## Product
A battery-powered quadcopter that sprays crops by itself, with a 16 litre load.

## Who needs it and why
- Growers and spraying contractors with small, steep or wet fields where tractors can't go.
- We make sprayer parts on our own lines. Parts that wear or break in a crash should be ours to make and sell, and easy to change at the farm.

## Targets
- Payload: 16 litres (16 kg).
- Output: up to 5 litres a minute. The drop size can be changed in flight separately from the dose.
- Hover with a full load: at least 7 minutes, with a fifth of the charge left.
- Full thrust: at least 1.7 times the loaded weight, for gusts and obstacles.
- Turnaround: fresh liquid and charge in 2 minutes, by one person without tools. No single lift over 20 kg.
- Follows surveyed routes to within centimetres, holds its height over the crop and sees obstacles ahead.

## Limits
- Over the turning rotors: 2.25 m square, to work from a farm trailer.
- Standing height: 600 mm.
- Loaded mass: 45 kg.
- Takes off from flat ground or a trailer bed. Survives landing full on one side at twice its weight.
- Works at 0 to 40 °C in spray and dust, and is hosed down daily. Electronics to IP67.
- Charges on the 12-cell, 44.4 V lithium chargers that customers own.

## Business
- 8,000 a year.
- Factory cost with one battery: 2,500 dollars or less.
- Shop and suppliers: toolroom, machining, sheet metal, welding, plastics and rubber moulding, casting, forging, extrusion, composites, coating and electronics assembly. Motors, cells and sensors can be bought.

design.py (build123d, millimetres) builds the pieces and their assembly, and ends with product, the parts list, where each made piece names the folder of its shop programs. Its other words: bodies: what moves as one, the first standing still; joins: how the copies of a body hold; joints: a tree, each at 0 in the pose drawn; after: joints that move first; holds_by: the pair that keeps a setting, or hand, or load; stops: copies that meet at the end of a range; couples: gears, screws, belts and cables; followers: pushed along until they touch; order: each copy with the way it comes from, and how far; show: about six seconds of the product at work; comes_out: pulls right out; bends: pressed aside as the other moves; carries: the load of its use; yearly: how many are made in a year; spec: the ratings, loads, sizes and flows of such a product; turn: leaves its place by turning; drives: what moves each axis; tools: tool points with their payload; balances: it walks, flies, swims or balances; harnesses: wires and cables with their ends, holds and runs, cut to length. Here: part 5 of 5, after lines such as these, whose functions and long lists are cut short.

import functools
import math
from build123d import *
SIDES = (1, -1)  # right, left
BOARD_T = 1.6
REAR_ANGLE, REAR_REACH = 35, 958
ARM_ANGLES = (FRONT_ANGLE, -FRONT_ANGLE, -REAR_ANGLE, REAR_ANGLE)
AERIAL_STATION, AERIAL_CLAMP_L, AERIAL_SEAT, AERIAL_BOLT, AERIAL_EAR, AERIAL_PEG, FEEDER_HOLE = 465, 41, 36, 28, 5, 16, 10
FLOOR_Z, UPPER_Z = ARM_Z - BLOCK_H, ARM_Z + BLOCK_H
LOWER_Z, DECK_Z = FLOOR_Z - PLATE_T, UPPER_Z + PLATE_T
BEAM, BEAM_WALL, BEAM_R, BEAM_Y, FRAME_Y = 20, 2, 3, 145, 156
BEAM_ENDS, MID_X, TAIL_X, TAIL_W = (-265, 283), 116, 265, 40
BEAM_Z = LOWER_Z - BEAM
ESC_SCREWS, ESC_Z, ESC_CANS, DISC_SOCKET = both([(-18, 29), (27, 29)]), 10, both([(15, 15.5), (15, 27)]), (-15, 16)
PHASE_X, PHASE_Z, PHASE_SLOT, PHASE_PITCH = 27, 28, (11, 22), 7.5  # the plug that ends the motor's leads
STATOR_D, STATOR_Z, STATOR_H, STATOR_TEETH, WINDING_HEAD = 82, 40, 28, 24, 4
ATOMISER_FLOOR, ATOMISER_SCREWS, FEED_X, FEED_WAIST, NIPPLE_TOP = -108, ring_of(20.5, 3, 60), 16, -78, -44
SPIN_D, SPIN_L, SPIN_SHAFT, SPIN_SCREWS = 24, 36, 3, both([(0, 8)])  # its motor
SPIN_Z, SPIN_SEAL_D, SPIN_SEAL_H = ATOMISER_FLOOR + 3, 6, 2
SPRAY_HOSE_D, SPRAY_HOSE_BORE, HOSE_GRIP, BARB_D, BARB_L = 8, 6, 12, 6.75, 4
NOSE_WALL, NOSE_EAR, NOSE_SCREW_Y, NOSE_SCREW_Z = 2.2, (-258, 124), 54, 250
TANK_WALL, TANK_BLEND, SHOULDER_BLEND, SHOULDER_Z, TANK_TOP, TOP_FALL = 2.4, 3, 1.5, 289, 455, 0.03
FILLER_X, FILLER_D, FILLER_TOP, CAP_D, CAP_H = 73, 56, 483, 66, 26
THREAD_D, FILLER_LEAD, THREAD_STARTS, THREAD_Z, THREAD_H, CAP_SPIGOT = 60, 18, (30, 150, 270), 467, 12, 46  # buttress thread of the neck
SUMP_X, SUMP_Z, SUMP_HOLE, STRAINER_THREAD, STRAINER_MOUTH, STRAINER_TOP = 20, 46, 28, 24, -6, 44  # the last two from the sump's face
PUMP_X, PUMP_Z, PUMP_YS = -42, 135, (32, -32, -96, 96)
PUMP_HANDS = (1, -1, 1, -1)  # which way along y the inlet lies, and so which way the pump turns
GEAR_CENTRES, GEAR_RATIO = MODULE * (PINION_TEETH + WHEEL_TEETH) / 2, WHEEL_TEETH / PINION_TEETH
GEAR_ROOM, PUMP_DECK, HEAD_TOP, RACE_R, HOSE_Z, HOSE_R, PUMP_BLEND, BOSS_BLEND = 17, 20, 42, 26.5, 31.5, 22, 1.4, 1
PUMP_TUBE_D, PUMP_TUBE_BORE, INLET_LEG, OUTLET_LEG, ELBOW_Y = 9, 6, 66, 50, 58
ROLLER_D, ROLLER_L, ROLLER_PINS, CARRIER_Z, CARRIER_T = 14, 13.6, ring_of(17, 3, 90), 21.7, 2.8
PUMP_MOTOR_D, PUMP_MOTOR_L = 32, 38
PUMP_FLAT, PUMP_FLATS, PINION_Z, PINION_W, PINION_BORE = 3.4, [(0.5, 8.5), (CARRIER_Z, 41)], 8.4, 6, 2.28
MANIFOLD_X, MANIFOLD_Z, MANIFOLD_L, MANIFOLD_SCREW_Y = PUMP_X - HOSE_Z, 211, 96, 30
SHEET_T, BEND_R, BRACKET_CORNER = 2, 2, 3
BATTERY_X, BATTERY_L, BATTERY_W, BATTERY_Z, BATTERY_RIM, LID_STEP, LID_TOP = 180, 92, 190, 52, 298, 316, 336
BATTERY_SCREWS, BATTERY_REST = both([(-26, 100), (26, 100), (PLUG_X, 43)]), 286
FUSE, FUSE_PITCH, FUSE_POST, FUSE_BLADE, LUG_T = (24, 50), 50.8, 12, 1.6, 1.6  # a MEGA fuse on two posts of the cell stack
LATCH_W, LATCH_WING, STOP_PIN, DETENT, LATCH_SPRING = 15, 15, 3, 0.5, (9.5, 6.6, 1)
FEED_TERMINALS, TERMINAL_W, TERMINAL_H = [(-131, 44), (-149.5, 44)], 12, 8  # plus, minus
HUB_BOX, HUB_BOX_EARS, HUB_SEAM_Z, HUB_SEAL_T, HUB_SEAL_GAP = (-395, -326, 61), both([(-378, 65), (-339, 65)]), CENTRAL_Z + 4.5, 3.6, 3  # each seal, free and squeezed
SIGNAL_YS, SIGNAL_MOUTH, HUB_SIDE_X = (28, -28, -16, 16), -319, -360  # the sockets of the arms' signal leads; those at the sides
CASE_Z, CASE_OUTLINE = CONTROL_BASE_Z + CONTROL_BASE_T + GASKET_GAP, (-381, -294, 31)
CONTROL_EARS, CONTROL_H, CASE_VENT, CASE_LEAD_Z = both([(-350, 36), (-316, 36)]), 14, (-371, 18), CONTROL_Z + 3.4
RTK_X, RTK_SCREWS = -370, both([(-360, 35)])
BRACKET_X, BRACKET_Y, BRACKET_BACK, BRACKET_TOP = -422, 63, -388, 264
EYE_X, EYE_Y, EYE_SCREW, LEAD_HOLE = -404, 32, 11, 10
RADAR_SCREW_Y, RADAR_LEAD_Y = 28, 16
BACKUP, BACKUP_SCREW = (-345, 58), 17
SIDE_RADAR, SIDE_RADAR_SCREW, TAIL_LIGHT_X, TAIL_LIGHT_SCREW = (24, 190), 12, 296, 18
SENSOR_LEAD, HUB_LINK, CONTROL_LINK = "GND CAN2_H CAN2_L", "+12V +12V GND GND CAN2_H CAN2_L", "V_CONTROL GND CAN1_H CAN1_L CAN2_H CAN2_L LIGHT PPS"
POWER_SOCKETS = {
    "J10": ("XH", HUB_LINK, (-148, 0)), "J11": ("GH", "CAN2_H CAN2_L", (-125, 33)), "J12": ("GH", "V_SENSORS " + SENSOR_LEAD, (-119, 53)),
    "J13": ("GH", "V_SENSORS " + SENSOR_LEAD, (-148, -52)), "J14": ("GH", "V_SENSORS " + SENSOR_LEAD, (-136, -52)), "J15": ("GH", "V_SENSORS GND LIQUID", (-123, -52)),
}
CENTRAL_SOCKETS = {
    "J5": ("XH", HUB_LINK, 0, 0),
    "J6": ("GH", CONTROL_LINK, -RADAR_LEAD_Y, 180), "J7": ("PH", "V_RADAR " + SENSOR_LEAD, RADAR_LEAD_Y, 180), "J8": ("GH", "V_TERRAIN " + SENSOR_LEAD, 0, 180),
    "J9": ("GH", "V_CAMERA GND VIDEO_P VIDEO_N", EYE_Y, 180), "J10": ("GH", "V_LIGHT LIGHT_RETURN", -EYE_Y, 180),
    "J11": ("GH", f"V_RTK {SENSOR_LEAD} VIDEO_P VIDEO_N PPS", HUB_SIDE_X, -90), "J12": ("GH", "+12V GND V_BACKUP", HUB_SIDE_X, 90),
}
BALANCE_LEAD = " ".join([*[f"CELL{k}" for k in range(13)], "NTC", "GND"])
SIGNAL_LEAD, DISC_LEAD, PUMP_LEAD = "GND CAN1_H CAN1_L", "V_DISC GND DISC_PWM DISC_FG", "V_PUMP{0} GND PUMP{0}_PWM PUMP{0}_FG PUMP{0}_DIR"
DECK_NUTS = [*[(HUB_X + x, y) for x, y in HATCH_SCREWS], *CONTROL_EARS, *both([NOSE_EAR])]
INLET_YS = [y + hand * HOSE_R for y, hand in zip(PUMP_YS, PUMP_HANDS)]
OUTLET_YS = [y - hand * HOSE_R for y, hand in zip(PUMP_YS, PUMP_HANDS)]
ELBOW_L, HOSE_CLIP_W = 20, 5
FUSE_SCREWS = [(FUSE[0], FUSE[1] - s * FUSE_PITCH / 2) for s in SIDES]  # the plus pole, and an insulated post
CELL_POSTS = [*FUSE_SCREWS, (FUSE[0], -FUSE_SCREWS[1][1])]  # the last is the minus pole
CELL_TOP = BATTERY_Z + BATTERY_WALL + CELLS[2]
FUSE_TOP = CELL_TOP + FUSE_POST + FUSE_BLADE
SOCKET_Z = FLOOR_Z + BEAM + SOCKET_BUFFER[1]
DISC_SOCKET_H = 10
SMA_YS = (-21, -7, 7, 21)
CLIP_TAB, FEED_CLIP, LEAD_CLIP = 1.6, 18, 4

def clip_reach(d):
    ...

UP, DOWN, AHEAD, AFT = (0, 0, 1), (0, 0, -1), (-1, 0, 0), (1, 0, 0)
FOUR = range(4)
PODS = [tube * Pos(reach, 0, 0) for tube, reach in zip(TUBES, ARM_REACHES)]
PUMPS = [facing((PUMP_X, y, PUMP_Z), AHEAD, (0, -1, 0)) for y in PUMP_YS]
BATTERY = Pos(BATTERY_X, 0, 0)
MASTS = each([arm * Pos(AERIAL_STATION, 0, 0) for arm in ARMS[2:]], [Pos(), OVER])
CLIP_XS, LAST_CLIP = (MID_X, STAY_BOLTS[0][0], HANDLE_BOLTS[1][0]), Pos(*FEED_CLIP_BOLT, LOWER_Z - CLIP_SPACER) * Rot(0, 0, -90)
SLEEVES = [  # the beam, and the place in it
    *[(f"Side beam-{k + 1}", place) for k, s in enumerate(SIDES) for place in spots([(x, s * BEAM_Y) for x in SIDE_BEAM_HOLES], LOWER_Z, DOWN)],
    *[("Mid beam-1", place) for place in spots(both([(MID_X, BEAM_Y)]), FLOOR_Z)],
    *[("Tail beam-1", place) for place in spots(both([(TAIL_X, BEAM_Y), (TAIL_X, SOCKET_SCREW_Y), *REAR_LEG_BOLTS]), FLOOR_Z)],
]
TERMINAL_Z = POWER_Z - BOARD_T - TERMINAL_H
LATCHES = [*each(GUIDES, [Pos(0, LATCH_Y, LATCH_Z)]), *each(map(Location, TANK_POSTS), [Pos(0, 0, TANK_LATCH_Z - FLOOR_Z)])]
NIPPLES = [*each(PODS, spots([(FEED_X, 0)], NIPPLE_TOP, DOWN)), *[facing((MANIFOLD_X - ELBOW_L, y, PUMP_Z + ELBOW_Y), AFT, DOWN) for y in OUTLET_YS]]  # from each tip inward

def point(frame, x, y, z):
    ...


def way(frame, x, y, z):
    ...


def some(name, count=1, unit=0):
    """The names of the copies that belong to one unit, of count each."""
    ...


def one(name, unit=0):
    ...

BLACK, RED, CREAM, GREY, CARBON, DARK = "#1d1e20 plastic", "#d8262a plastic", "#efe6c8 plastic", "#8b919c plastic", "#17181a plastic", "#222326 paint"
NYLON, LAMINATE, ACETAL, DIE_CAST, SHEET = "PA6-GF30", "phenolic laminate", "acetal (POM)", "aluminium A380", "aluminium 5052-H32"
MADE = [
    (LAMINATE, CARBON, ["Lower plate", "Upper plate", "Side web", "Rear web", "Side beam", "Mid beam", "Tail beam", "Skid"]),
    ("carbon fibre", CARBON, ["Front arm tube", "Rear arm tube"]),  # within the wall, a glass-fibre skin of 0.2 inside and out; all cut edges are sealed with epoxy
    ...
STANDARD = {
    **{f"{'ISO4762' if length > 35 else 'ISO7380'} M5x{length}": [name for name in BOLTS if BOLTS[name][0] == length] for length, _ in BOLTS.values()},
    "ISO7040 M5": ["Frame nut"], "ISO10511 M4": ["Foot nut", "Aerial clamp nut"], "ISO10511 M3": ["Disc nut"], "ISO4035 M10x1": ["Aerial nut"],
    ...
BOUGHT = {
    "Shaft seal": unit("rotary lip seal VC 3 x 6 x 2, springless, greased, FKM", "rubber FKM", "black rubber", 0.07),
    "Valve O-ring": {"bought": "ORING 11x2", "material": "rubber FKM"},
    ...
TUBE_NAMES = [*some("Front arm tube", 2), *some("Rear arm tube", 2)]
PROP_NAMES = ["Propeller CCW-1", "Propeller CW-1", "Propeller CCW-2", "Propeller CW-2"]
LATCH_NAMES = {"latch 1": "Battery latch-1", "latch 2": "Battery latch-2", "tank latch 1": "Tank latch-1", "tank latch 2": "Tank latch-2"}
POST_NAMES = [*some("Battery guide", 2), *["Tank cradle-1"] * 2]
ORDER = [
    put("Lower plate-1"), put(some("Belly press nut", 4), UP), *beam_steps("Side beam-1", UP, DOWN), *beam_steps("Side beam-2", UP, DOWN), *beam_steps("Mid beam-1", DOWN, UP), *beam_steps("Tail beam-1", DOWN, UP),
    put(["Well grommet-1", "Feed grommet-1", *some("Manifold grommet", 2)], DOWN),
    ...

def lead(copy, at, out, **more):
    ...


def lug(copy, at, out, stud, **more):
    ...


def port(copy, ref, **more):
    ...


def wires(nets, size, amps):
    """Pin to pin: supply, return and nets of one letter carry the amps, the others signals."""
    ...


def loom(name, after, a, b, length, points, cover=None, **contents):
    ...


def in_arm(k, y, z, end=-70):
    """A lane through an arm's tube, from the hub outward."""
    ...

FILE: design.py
def arm_looms(k):
    n, pod, side, rear = k + 1, PODS[k], math.copysign(1, ARM_ANGLES[k]), k // 2
    board, fitted, at = one("Speed controller", k), some("Controller screw", 4, k)[0], functools.partial(point, pod)
    up, down, hub = way(pod, *UP), way(pod, *DOWN), lambda *points: [(x, side * y, z) for x, y, z in points]
    hose, phases = {"kind": "PU hose", "d": SPRAY_HOSE_D, "from": "a", "to": "b"}, {"row": way(pod, 0, -1, 0), "pitch": PHASE_PITCH}
    return [
        loom(f"Arm power {n}", fitted, port("Power hub-1", f"J{n}", after="Power hub screw-1"), port(board, "J1", after=board), LENGTHS["Arm power"][rear],
             [*hub(*[[(-226, 31, 212), (-239, 27, 232)], [(-230, 12, 214), (-230, 13, 238)]][rear]), *in_arm(k, 0, 0, -170), "dab", LENGTHS["Arm power tail"], at(-28, 5, -6)],
             holds={"dab": {"by": "glue", "on": TUBE_NAMES[k], "at": at(-70, 12.3, 0), "along": way(pod, *AFT)}},
             wires=[["VBAT", "a.2", "b.1", "6 mm2 silicone red", 38], ["GND>RETURN", "a.1", "b.2", "6 mm2 silicone black", 38]]),
        loom(f"Arm signal {n}", fitted, {**lead(one("Signal socket", k), (SIGNAL_MOUTH, SIGNAL_YS[k], HUB_SEAM_Z), AFT, after=f"@arm {n}"), "by": "M5 3"}, port(board, "J3", after=board), LENGTHS["Arm signal"][rear],
             [*hub(*[[(-280, 26, 258), (-262, 24, 262)], [(-280, 15, 259), (-230, 12, 265)]][rear]), *in_arm(k, 0, 11, -120), at(-34, -11, -4)], "twisted",
             wires=wires(SIGNAL_LEAD, "AWG26", 0.05)),
        loom(f"Phase leads {n}", one("Stator", k), lead(one("Stator", k), at(PHASE_X, 0, STATOR_Z - WINDING_HEAD), down, **phases),
             {**lead(one("Phase plug", k), at(PHASE_X, 0, PHASE_Z), up, **phases), "by": "solder"}, LENGTHS["Phase leads"], [], wires=wires("U V W", "6 mm2 silicone", 46)),
        loom(f"Atomiser lead {n}", fitted, lead(one("Atomiser motor", k), at(-4, 0, SPIN_Z + SPIN_L), up), {**lead(one("Atomiser socket", k), at(*DISC_SOCKET, ESC_Z - BOARD_T - DISC_SOCKET_H), down), "by": "M8 4"},
             LENGTHS["Atomiser lead"], [at(-4, 0, -48), at(-2, -14, -36), at(-18, -8, -38), at(-16, 8, -42)], wires=wires(DISC_LEAD, "AWG24", 0.7)),
        loom(f"Spray hose {n}", fitted, {**lead(one("Hose elbow", k), (MANIFOLD_X - ELBOW_L, OUTLET_YS[k], PUMP_Z + ELBOW_Y), AHEAD, after="Power hub screw-1"), "by": "fitting"},
             {**lead(one("Atomiser shell", k), at(FEED_X, 0, NIPPLE_TOP), up), "by": "fitting"}, LENGTHS["Spray hose"][rear],
             [*hub(*[[(-150, 8, 186), (-225, 5, 186), (-254, 6, 212), (-258, 24, 238)], [(-135, 108, 187), (-205, 40, 185), (-240, 20, 196), (-244, 6, 226)]][rear]), *in_arm(k, 0, -10), at(-20, 0, -13), at(8, 0, -22)],
             cables=[hose]),
        loom(f"Pump lead {n}", "Power hub screw-1", lead(one("Pump motor", k), point(PUMPS[k], 0, 2 * GEAR_CENTRES, PUMP_DECK + PUMP_MOTOR_L), AHEAD), port("Power hub-1", f"J{k + 6}"), LENGTHS["Pump lead"][rear],
             hub(*[[(-111, 24, 188)], [(-112, 84, 188), (-111, 54, 190)]][rear]), wires=wires(PUMP_LEAD.format(n), "AWG26", 1.2)),
    ]


def feeder(mast):
    k, up = 2 + mast // 2, (-1) ** mast
    side, y = math.copysign(1, ARM_ANGLES[k]), SMA_YS[mast]
    return loom(f"Aerial feeder {mast + 1}", f"@mast {mast + 1}", {**lead("RTK receiver-1", (RTK_X + 26, y, FLOOR_Z + 9), AFT, after=f"@arm {k + 1}"), "by": "SMA"},
                lead(one(("RTK aerial", "Radio aerial")[mast % 2], mast // 2), point(MASTS[mast], 0, 0, AERIAL_SEAT - 9), (0, 0, -up)), LENGTHS["Aerial feeder"],
                [(-290, y, 240), (-235, side * 4, 256), *in_arm(k, 10 * up, 4, AERIAL_STATION - REAR_REACH - 40), point(MASTS[mast], -3, 0, 12)], cables=[{"kind": "coax", "d": 1.8, "from": "a", "to": "b"}])


def hub_lead(name, ref, after, unit_end, points, amps, size="AWG26", cover="sleeve"):
    """From a unit to its socket on the central hub."""
    return loom(name, after, unit_end, port("Central hub-1", ref, keyed="label"), LENGTHS[name], points, cover, wires=wires(CENTRAL_SOCKETS[ref][1], size, amps))


def side_holds(name, d, side):
    return {f"c{k + 1}": {"by": one(name, k), "at": [x, side * (BEAM_Y + clip_reach(d)), BEAM_Z - d / 2 - 1.2], "along": list(AHEAD)} for k, x in enumerate(CLIP_XS)}


def sensor_cable(start, end):
    return {"kind": "4x0.14 cable", "from": start, "to": end, "cores": [[net, str(pin), str(pin), look.split()[-1], amps] for pin, (net, _, _, look, amps) in enumerate(wires("V_SENSORS " + SENSOR_LEAD, "", 0.2), 1)]}


def taped(x, y, along):
    """A sensor cable is taped to the underside of the lower plate."""
    return {"by": "tape", "on": "Lower plate-1", "at": [x, y, LOWER_Z - LEAD_CLIP / 2], "along": list(along)}


def radar_lead(k, ref, length, points):
    side = SIDES[k]
    return {"name": f"Side radar lead {k + 1}", "after": "Power hub screw-1", "holds": {"t": taped(-36, side * 172, AHEAD)},
            "ends": {"a": lead(one("Side radar", k), (SIDE_RADAR[0] - 23, side * SIDE_RADAR[1], LOWER_Z - 8), AHEAD), "b": port("Power hub-1", ref)},
            "runs": [["a", 46, "t", length, *[[x, side * y, z] for x, y, z in points], "b"]], "cables": [sensor_cable("a", "b")]}


HOVER_AMPS = 110
# Free lengths; of a pair, the first is for a front arm and the second for a rear one.
LENGTHS = {"Arm power": (615, 965), "Arm power tail": 79, "Arm signal": (665, 1055), "Spray hose": (870, 1260), "Pump lead": (38, 74), "Phase leads": 7, "Atomiser lead": 96, "Aerial feeder": 598, "Hub link": 270, "Controller link": 100,
           "Front radar lead": 40, "Terrain radar lead": 82, "Camera lead": 48, "Searchlight lead": 48, "RTK lead": 80, "Backup lead": 74}
HARNESSES = [
    *[harness for k in FOUR for harness in arm_looms(k)],
    *[feeder(mast) for mast in FOUR],
    {"name": "Main feed", "after": "Feed clip-4", "holds": {**side_holds("Feed clip", FEED_CLIP, 1), "c4": {"by": "Feed clip-4", "at": point(LAST_CLIP, 0, clip_reach(FEED_CLIP), -FEED_CLIP / 2 - 1.2), "along": [0, -1, 0]}},
     "ends": {"pack": lead("Battery socket-1", (TAIL_X, 0, SOCKET_Z), DOWN), "data": port("Power hub-1", "J11", after="Power hub screw-1"),
              **{name: lug(one("Feed terminal", k), (*FEED_TERMINALS[k], TERMINAL_Z), out, DOWN, after="Power hub screw-1") for k, (name, out) in enumerate((("plus", (-0.3, 1, 0)), ("minus", (0.1, 1, 0))))}},
     "runs": [{"via": ["pack", 320, [263, 12, 202], [244, 76, 186], [226, 126, 188], [170, 158, 194], "c1", 94, "c2", 135, "c3", 100, [-145, 140, 194], "c4"], "cover": "braid"},
              ["c4", 36, "plus"], ["c4", 34, "minus"], ["c4", 78, [-134, 62, 192], [-125, 38, 191], "data"]],
     "wires": [["VBAT", "pack.1", "plus.1", "25 mm2 silicone red", HOVER_AMPS], ["GND", "pack.2", "minus.1", "25 mm2 silicone black", HOVER_AMPS],
               ["CAN2_H", "pack.3", "data.1", "AWG26 white", 0.05], ["CAN2_L", "pack.4", "data.2", "AWG26 yellow", 0.05]]},
    {"name": "Tail light lead", "after": "Power hub screw-1", "holds": {**side_holds("Lead clip", LEAD_CLIP, -1), "t": taped(232, -88, (0, -1, 0))},
     "ends": {"a": lead("Tail light-1", (TAIL_LIGHT_X - 7, -14, LOWER_Z - 7), AHEAD), "b": port("Power hub-1", "J13")},
     "runs": [["a", 112, [256, -24, 216], [233, -50, 219], "t", 165, [224, -120, 214], [200, -138, 199], [165, -155, 199], "c1", 94, "c2", 135, "c3", 150, [-150, -138, 200], [-154, -108, 204], [-149, -72, 190], "b"]],
     "cables": [sensor_cable("a", "b")]},
    radar_lead(0, "J12", 290, [(-110, 162, 212), (-150, 162, 208), (-164, 146, 200), (-157, 112, 216), (-134, 100, 218), (-122, 72, 200)]),
    radar_lead(1, "J14", 230, [(-100, 166, 210), (-130, 158, 200), (-142, 134, 200), (-146, 108, 204), (-138, 72, 190)]),
    loom("Liquid sensor lead", "Power hub screw-1", lead("Liquid sensor-1", (MANIFOLD_X, -MANIFOLD_L - 14, MANIFOLD_Z), (0, -1, 0)), port("Power hub-1", "J15"), 120,
         [(-86, -121, 212), (-108, -102, 210), (-122, -62, 196)], "sleeve", wires=wires(POWER_SOCKETS["J15"][1], "AWG26", 0.05)),
    hub_lead("Hub link", "J5", "Central hub screw-1", port("Power hub-1", "J10", after="Power hub screw-1"), [(-195, -52, 190), (-244, -38, 198), (-270, -14, 225), (-296, 0, 255)], 1.5, "AWG22"),
    hub_lead("Controller link", "J6", "Central hub screw-1", port("Flight controller-1", "J1", after="Flight controller-1"), [(CASE_OUTLINE[0], 0, CASE_LEAD_Z), (-398, -4, 286), (-408, -13, 266), (-396, -16, HUB_SEAM_Z)], 0.3),
    hub_lead("Front radar lead", "J7", "Central hub screw-1", lead("Front radar-1", (BRACKET_X, RADAR_LEAD_Y, NOSE_SCREW_Z), AFT), [], 1.6, "AWG24"),
    hub_lead("Terrain radar lead", "J8", "Central hub screw-1", lead("Terrain radar-1", (RTK_SCREWS[0][0] - 20, 0, LOWER_Z - 16), AHEAD), [(EYE_X, 0, LOWER_Z), (EYE_X, 0, 246)], 0.2),
    *[hub_lead(f"{name} lead", ref, "Central hub screw-1", lead(one(name), (EYE_X, s * EYE_Y, LOWER_Z - SHEET_T), UP), [(EYE_X, s * EYE_Y, 246)], 0.4)
      for name, ref, s in (("Camera", "J9", 1), ("Searchlight", "J10", -1))],
    hub_lead("RTK lead", "J11", "Central hub screw-1", lead("RTK receiver-1", (RTK_X + 10, -30, FLOOR_Z + 11), (0, -1, 0)), [(-359, -60, 237), (-359, -75, 246), (HUB_SIDE_X, -61, HUB_SEAM_Z)], 0.35),
    hub_lead("Backup lead", "J12", "Central hub screw-1", lead("Backup supply-1", (BACKUP[0] - 17, BACKUP[1] + 8, DECK_Z + 10), (0, 1, 0), after="@upper plate"), [(-362, 84, 276), (-361, 72, 257), (HUB_SIDE_X, 61, HUB_SEAM_Z)], 1),
    {"name": "Cell leads", "after": "Pack fuse-1",  # soldered to the bare board, and bolted to the stack just before the lid shuts
     "ends": {"plus": lug("Pack fuse-1", point(BATTERY, *FUSE_SCREWS[1], FUSE_TOP), AHEAD, UP), "minus": lug("Cell stack-1", point(BATTERY, *CELL_POSTS[2], CELL_TOP + FUSE_POST), AHEAD, UP),
              "b": port("Battery board-1", "J1", out=list(DOWN), after="Battery plug-1")},
     "runs": [[name, 128, point(BATTERY, -12, s * 68, 272), point(BATTERY, -28, s * 44, 267), point(BATTERY, -30, s * 16, 274), "b"] for name, s in (("plus", 1), ("minus", -1))],
     "wires": [["VBAT", "plus.1", "b.1", "25 mm2 silicone red", HOVER_AMPS], ["GND", "minus.1", "b.2", "25 mm2 silicone black", HOVER_AMPS]]},
    loom("Balance lead", "Cell stack-1", lead("Cell stack-1", (BATTERY_X, 48, CELL_TOP), UP), port("Battery board-1", "J3"), 102, [(BATTERY_X, 56, 284), (BATTERY_X, 78, 300)], wires=wires(BALANCE_LEAD, "AWG26", 0.1)),
]

product = {
    "name": "Agricultural spraying quadcopter, 16 litres",
    "yearly": 8000,
    "balances": True,
    "pieces": {
        **{name: {"folder": name.lower().replace(" ", "_"), "material": material, "finish": finish} for material, finish, names in MADE for name in names},
        "Tank latch": {"folder": "battery_latch", "material": NYLON, "finish": BLACK},
        **{name: {"bought": size} for size, names in STANDARD.items() for name in names},
        **BOUGHT,
    },
    "bodies": {
        "frame": ["Lower plate-1"],
        **{f"rotor {k + 1}": [PROP_NAMES[k], *[one(name, k) for name in ("Motor bell", "Magnet ring", "Rotor shaft", "Thrust sleeve", "Preload spring", "Circlip", "Propeller plate")],
                              *some("Rotor bearing inner", 2, k), *some("Propeller screw", 4, k)] for k in FOUR},
        **{f"disc {k + 1}": [one(name, k) for name in ("Atomiser shaft", "Spray disc", "Disc cover", "Disc nut")] for k in FOUR},
        **{f"pump {k + 1}": [*[one(name, k) for name in ("Pump shaft", "Pump gear", "Pump bearing inner", "Lid bearing inner")], *some("Carrier disc", 2, k), *some("Roller pin", 3, k)] for k in FOUR},
        **{f"roller {k + 1}": [one("Roller", k)] for k in range(12)},
        **{f"cluster {k + 1}": [one("Cluster gear", k)] for k in FOUR},
        **{f"pinion {k + 1}": [one("Pump motor shaft", k), one("Pinion", k)] for k in FOUR},
        "tank": ["Tank-1", "Level gauge-1", "Outlet valve-1", "Valve O-ring-1", "Dip hose-1", "Strainer housing-1", "Strainer-1"],
        "cap": ["Tank cap-1", "Cap seal-1", "Vent-1"],
        "battery": ["Battery case-1", "Battery lid-1", "Battery grip-1", "Battery button-1", "Battery vent-1", "Cell stack-1", "Pack fuse-1", "Battery board-1", "Battery plug-1",
                    "Battery gasket-1", "Switch pad-1", *some("Cell pad", 2), *some("Fuse screw", 3), *some("Battery screw", 6), *some("Battery board screw", 4), *some("Plug screw", 2), *some("Grip screw", 2)],
        **{name: [latch] for name, latch in LATCH_NAMES.items()},
    },
    "joins": [
        *[join for k in FOUR for join in (
            [TUBE_NAMES[k], one("Root sleeve", k), "glue"], [one("Thermal pad", k), one("Speed controller", k), "glue"], [one("Stator", k), one("Motor base", k), "glue"],
            [one("Magnet ring", k), one("Motor bell", k), "glue"], [one("Rotor shaft", k), one("Motor bell", k), "press"], [one("Spray light lens", k), one("Bumper", k), "glue"],
            [one("Atomiser shaft", k), one("Spray disc", k), "press"], [one("Disc cover", k), one("Spray disc", k), "weld"],
            *[[outer, one("Motor base", k), "press"] for outer in some("Rotor bearing outer", 2, k)], [one("Phase plug", k), one("Motor base", k), "glue"],
            *[[one(name, k), one("Speed controller", k), how] for name, how in (("Phase socket", "solder"), ("Atomiser socket", "solder"), ("Controller potting", "glue"))],
            [one("Signal socket", k), "Central hub-1", "solder"], [one("Spray hose end", k), one("Atomiser shell", k), "press"], [one("Spray hose end", k + 4), one("Hose elbow", k), "press"],
            [one("Pump bearing outer", k), one("Pump body", k), "press"], [one("Lid bearing outer", k), one("Pump lid", k), "press"], [one("Gear pin", k), one("Pump body", k), "press"],
            [one("Pump motor shaft", k), one("Pinion", k), "press"], [one("Pump shaft", k), one("Pump gear", k), "press"], [one("Pump shaft", k), one("Pump bearing inner", k), "press"],
            *[[pin, disc, "press"] for disc in some("Carrier disc", 2, k) for pin in (one("Pump shaft", k), *some("Roller pin", 3, k))],
            [one("Hose elbow", k), one("Pump tube", k), "press"], ["Manifold-1", one("Pump tube", k), "press"], *[[clip, one("Pump tube", k), "clamp"] for clip in some("Hose clip", 2, k)])],
        *[[one("Beam sleeve", k), owner, "glue"] for k, (owner, _) in enumerate(SLEEVES)],
        *[[one("Skid", k % 2), one("Foot", k), "glue"] for k in FOUR],
        *[[one("Spray hose clip", k), one("Spray hose end", k), "clamp"] for k in range(len(NIPPLES))],
        *[[copy, base, how] for name, base, how in (("Tank pad", "Upper plate-1", "glue"), ("Manifold grommet", "Lower plate-1", "snap"),
                                                    ("Cell pad", "Cell stack-1", "glue"), ("Feed terminal", "Power hub-1", "solder")) for copy in some(name, 2)],
        ["Power hub potting-1", "Power hub-1", "glue"], ["Switch pad-1", "Battery lid-1", "glue"], ["Strainer housing-1", "Tank-1", "weld"],
        ["Case vent-1", "Flight controller case-1", "glue"], ["Case grommet-1", "Flight controller case-1", "glue"],
        *[[nut, plate, "press"] for name, count, plate in (("Deck press nut", len(DECK_NUTS), "Upper plate-1"), ("Belly press nut", 4, "Lower plate-1"), ("Bracket press nut", 2, "Sensor bracket-1"),
                                                           ("Pump bracket nut", 4, "Pump bracket-1"), ("Key press nut", 4, "Upper plate-1")) for nut in some(name, count)],
        ["Outlet valve-1", "Tank-1", "weld"], ["Level gauge-1", "Tank-1", "weld"], ["Outlet valve-1", "Dip hose-1", "press"], ["Strainer housing-1", "Dip hose-1", "press"], ["Vent-1", "Tank cap-1", "weld"], ["Battery vent-1", "Battery lid-1", "glue"], ["Cap seal-1", "Tank cap-1", "press"],
        ["Well grommet-1", "Lower plate-1", "snap"], ["Feed grommet-1", "Tail beam-1", "snap"], ["Cell stack-1", "Battery case-1", "glue"], ["Battery plug-1", "Battery board-1", "solder"], ["Battery button-1", "Battery lid-1", "press"],
    ],
    "joints": [
        *[{"name": f"{name} {k + 1}", "type": "hinge", "on": "frame", "moves": f"{name} {k + 1}", "at": point(frames[k], 0, y, z), "axis": way(frames[k], *UP)} for k in FOUR
          for name, frames, y, z in (("rotor", PODS, 0, STATOR_Z), ("disc", PODS, 0, SPIN_Z), ("pump", PUMPS, 0, PUMP_DECK), ("cluster", PUMPS, GEAR_CENTRES, PINION_Z), ("pinion", PUMPS, 2 * GEAR_CENTRES, PUMP_DECK))],
        *[{"name": f"roller {3 * k + i}", "type": "hinge", "on": f"pump {k + 1}", "moves": f"roller {3 * k + i}", "at": point(PUMPS[k], *pin, HOSE_Z), "axis": way(PUMPS[k], *UP)}
          for k in FOUR for i, pin in enumerate(ROLLER_PINS, 1)],
        # Tank and battery are lifted out by hand, once their two latches are turned. A latch rises over its detent against the wave spring.
        *[{"name": name, "type": "turn-slide", "on": "frame", "moves": name, "at": point(LATCHES[k], 0, 0, 0), "axis": UP, "range": {"slide": [0, DETENT], "turn": [0, 90]},
           "holds_by": [one("Latch wave washer", k), latch]} for k, (name, latch) in enumerate(LATCH_NAMES.items())],
        {"name": "tank", "type": "slide", "on": "frame", "moves": "tank", "at": [SUMP_X, 0, SHOULDER_Z], "axis": UP, "range": [0, 260], "comes_out": True, "holds_by": "hand",
         "after": {"tank latch 1.turn": 90, "tank latch 2.turn": 90}},
        {"name": "cap", "type": "screw", "on": "tank", "moves": "cap", "at": [FILLER_X, 0, FILLER_TOP], "axis": UP, "pitch": FILLER_LEAD, "range": [0, 480], "comes_out": True},
        {"name": "battery", "type": "slide", "on": "frame", "moves": "battery", "at": [BATTERY_X, 0, BATTERY_REST], "axis": UP, "range": [0, 300], "comes_out": True, "holds_by": "hand",
         "after": {"latch 1.turn": 90, "latch 2.turn": 90}},
    ],
    "stops": [{"joint": "tank", "at": 0, "between": ["Tank-1", "Tank cradle-1"]}, {"joint": "battery", "at": 0, "between": ["Battery case-1", "Battery guide-1"]},
              *[{"joint": f"{name}.turn", "at": end, "between": [latch, post]} for (name, latch), post in zip(LATCH_NAMES.items(), POST_NAMES) for end in (0, 90)]],
    "followers": [{"joint": f"{name}.slide", "between": [latch, post], "toward": -1} for (name, latch), post in zip(LATCH_NAMES.items(), POST_NAMES)],
    "bends": [[one("Latch wave washer", k), latch] for k, latch in enumerate(LATCH_NAMES.values())],
    "couples": [couple for k in FOUR for couple in (
        {"follows": f"cluster {k + 1}", "drive": f"pump {k + 1}", "ratio": -GEAR_RATIO, "between": [one("Cluster gear", k), one("Pump gear", k)]},
        {"follows": f"pinion {k + 1}", "drive": f"cluster {k + 1}", "ratio": -GEAR_RATIO, "between": [one("Pinion", k), one("Cluster gear", k)]})],
    # Rotors: 0.112 N m an ampere; each lifts 97 N at 2350 rpm and 4.1 N m, which hovers the full craft, 120 N at the rated 5.1 N m, and 190 N at 3300 rpm and 8 N m.
    # Discs: full flow up to 7300 rpm, 0.6 litres a minute at 16000 rpm. Pumps: 16 to 1, 3.4 ml a turn, so 1.4 litres a minute each at 420 rpm.
    "drives": [drive for k in FOUR for drive in (
        {"joint": f"rotor {k + 1}", "by": [one("Stator", k), one("Magnet ring", k)], "rated": 5.1, "peak": 8, "speed": 19800},
        {"joint": f"disc {k + 1}", "by": [one("Atomiser motor", k), one("Atomiser shaft", k)], "rated": 0.013, "peak": 0.03, "speed": 96000},
        {"joint": f"pump {k + 1}", "by": [one("Pump motor", k), one("Pump motor shaft", k)], "rated": 0.3, "peak": 0.8, "speed": 2520})],
    "tools": [{"on": "Tank-1", "at": [0, 0, 300], "payload_kg": 16}],
    "harnesses": HARNESSES,
    "order": ORDER,
    "show": [
        {"move": {f"rotor {k + 1}": 360 * (-1) ** k for k in FOUR}, "seconds": 1.5},
        {"light": True, "seconds": 0.5},
        {"move": {f"{name} {k + 1}": turn for k in FOUR for name, turn in (("rotor", 2880 * (-1) ** k), ("disc", 4320), ("pump", 720 * PUMP_HANDS[k]))}, "seconds": 4, "steady": True},
    ],
    "carries": [{"on": ["Tank-1"], "newtons": 160}],
    "spec": {
        "grams": 22000,  # 16 kg and the battery, with the tank empty
        "volts": 44.4,
        "watts": 4900,
        "flows": [{"of": "water", "bar": 0.5, "in": [SUMP_X, 0, SUMP_Z + 20], "out": [MANIFOLD_X, INLET_YS[0], MANIFOLD_Z - 21], "bore": 3},
                  {"of": "water", "bar": 0.5, "in": point(PODS[2], FEED_X, 0, NIPPLE_TOP - 2), "out": point(PODS[2], FEED_X, 0, ATOMISER_FLOOR - 1), "bore": 3}],
    },
}
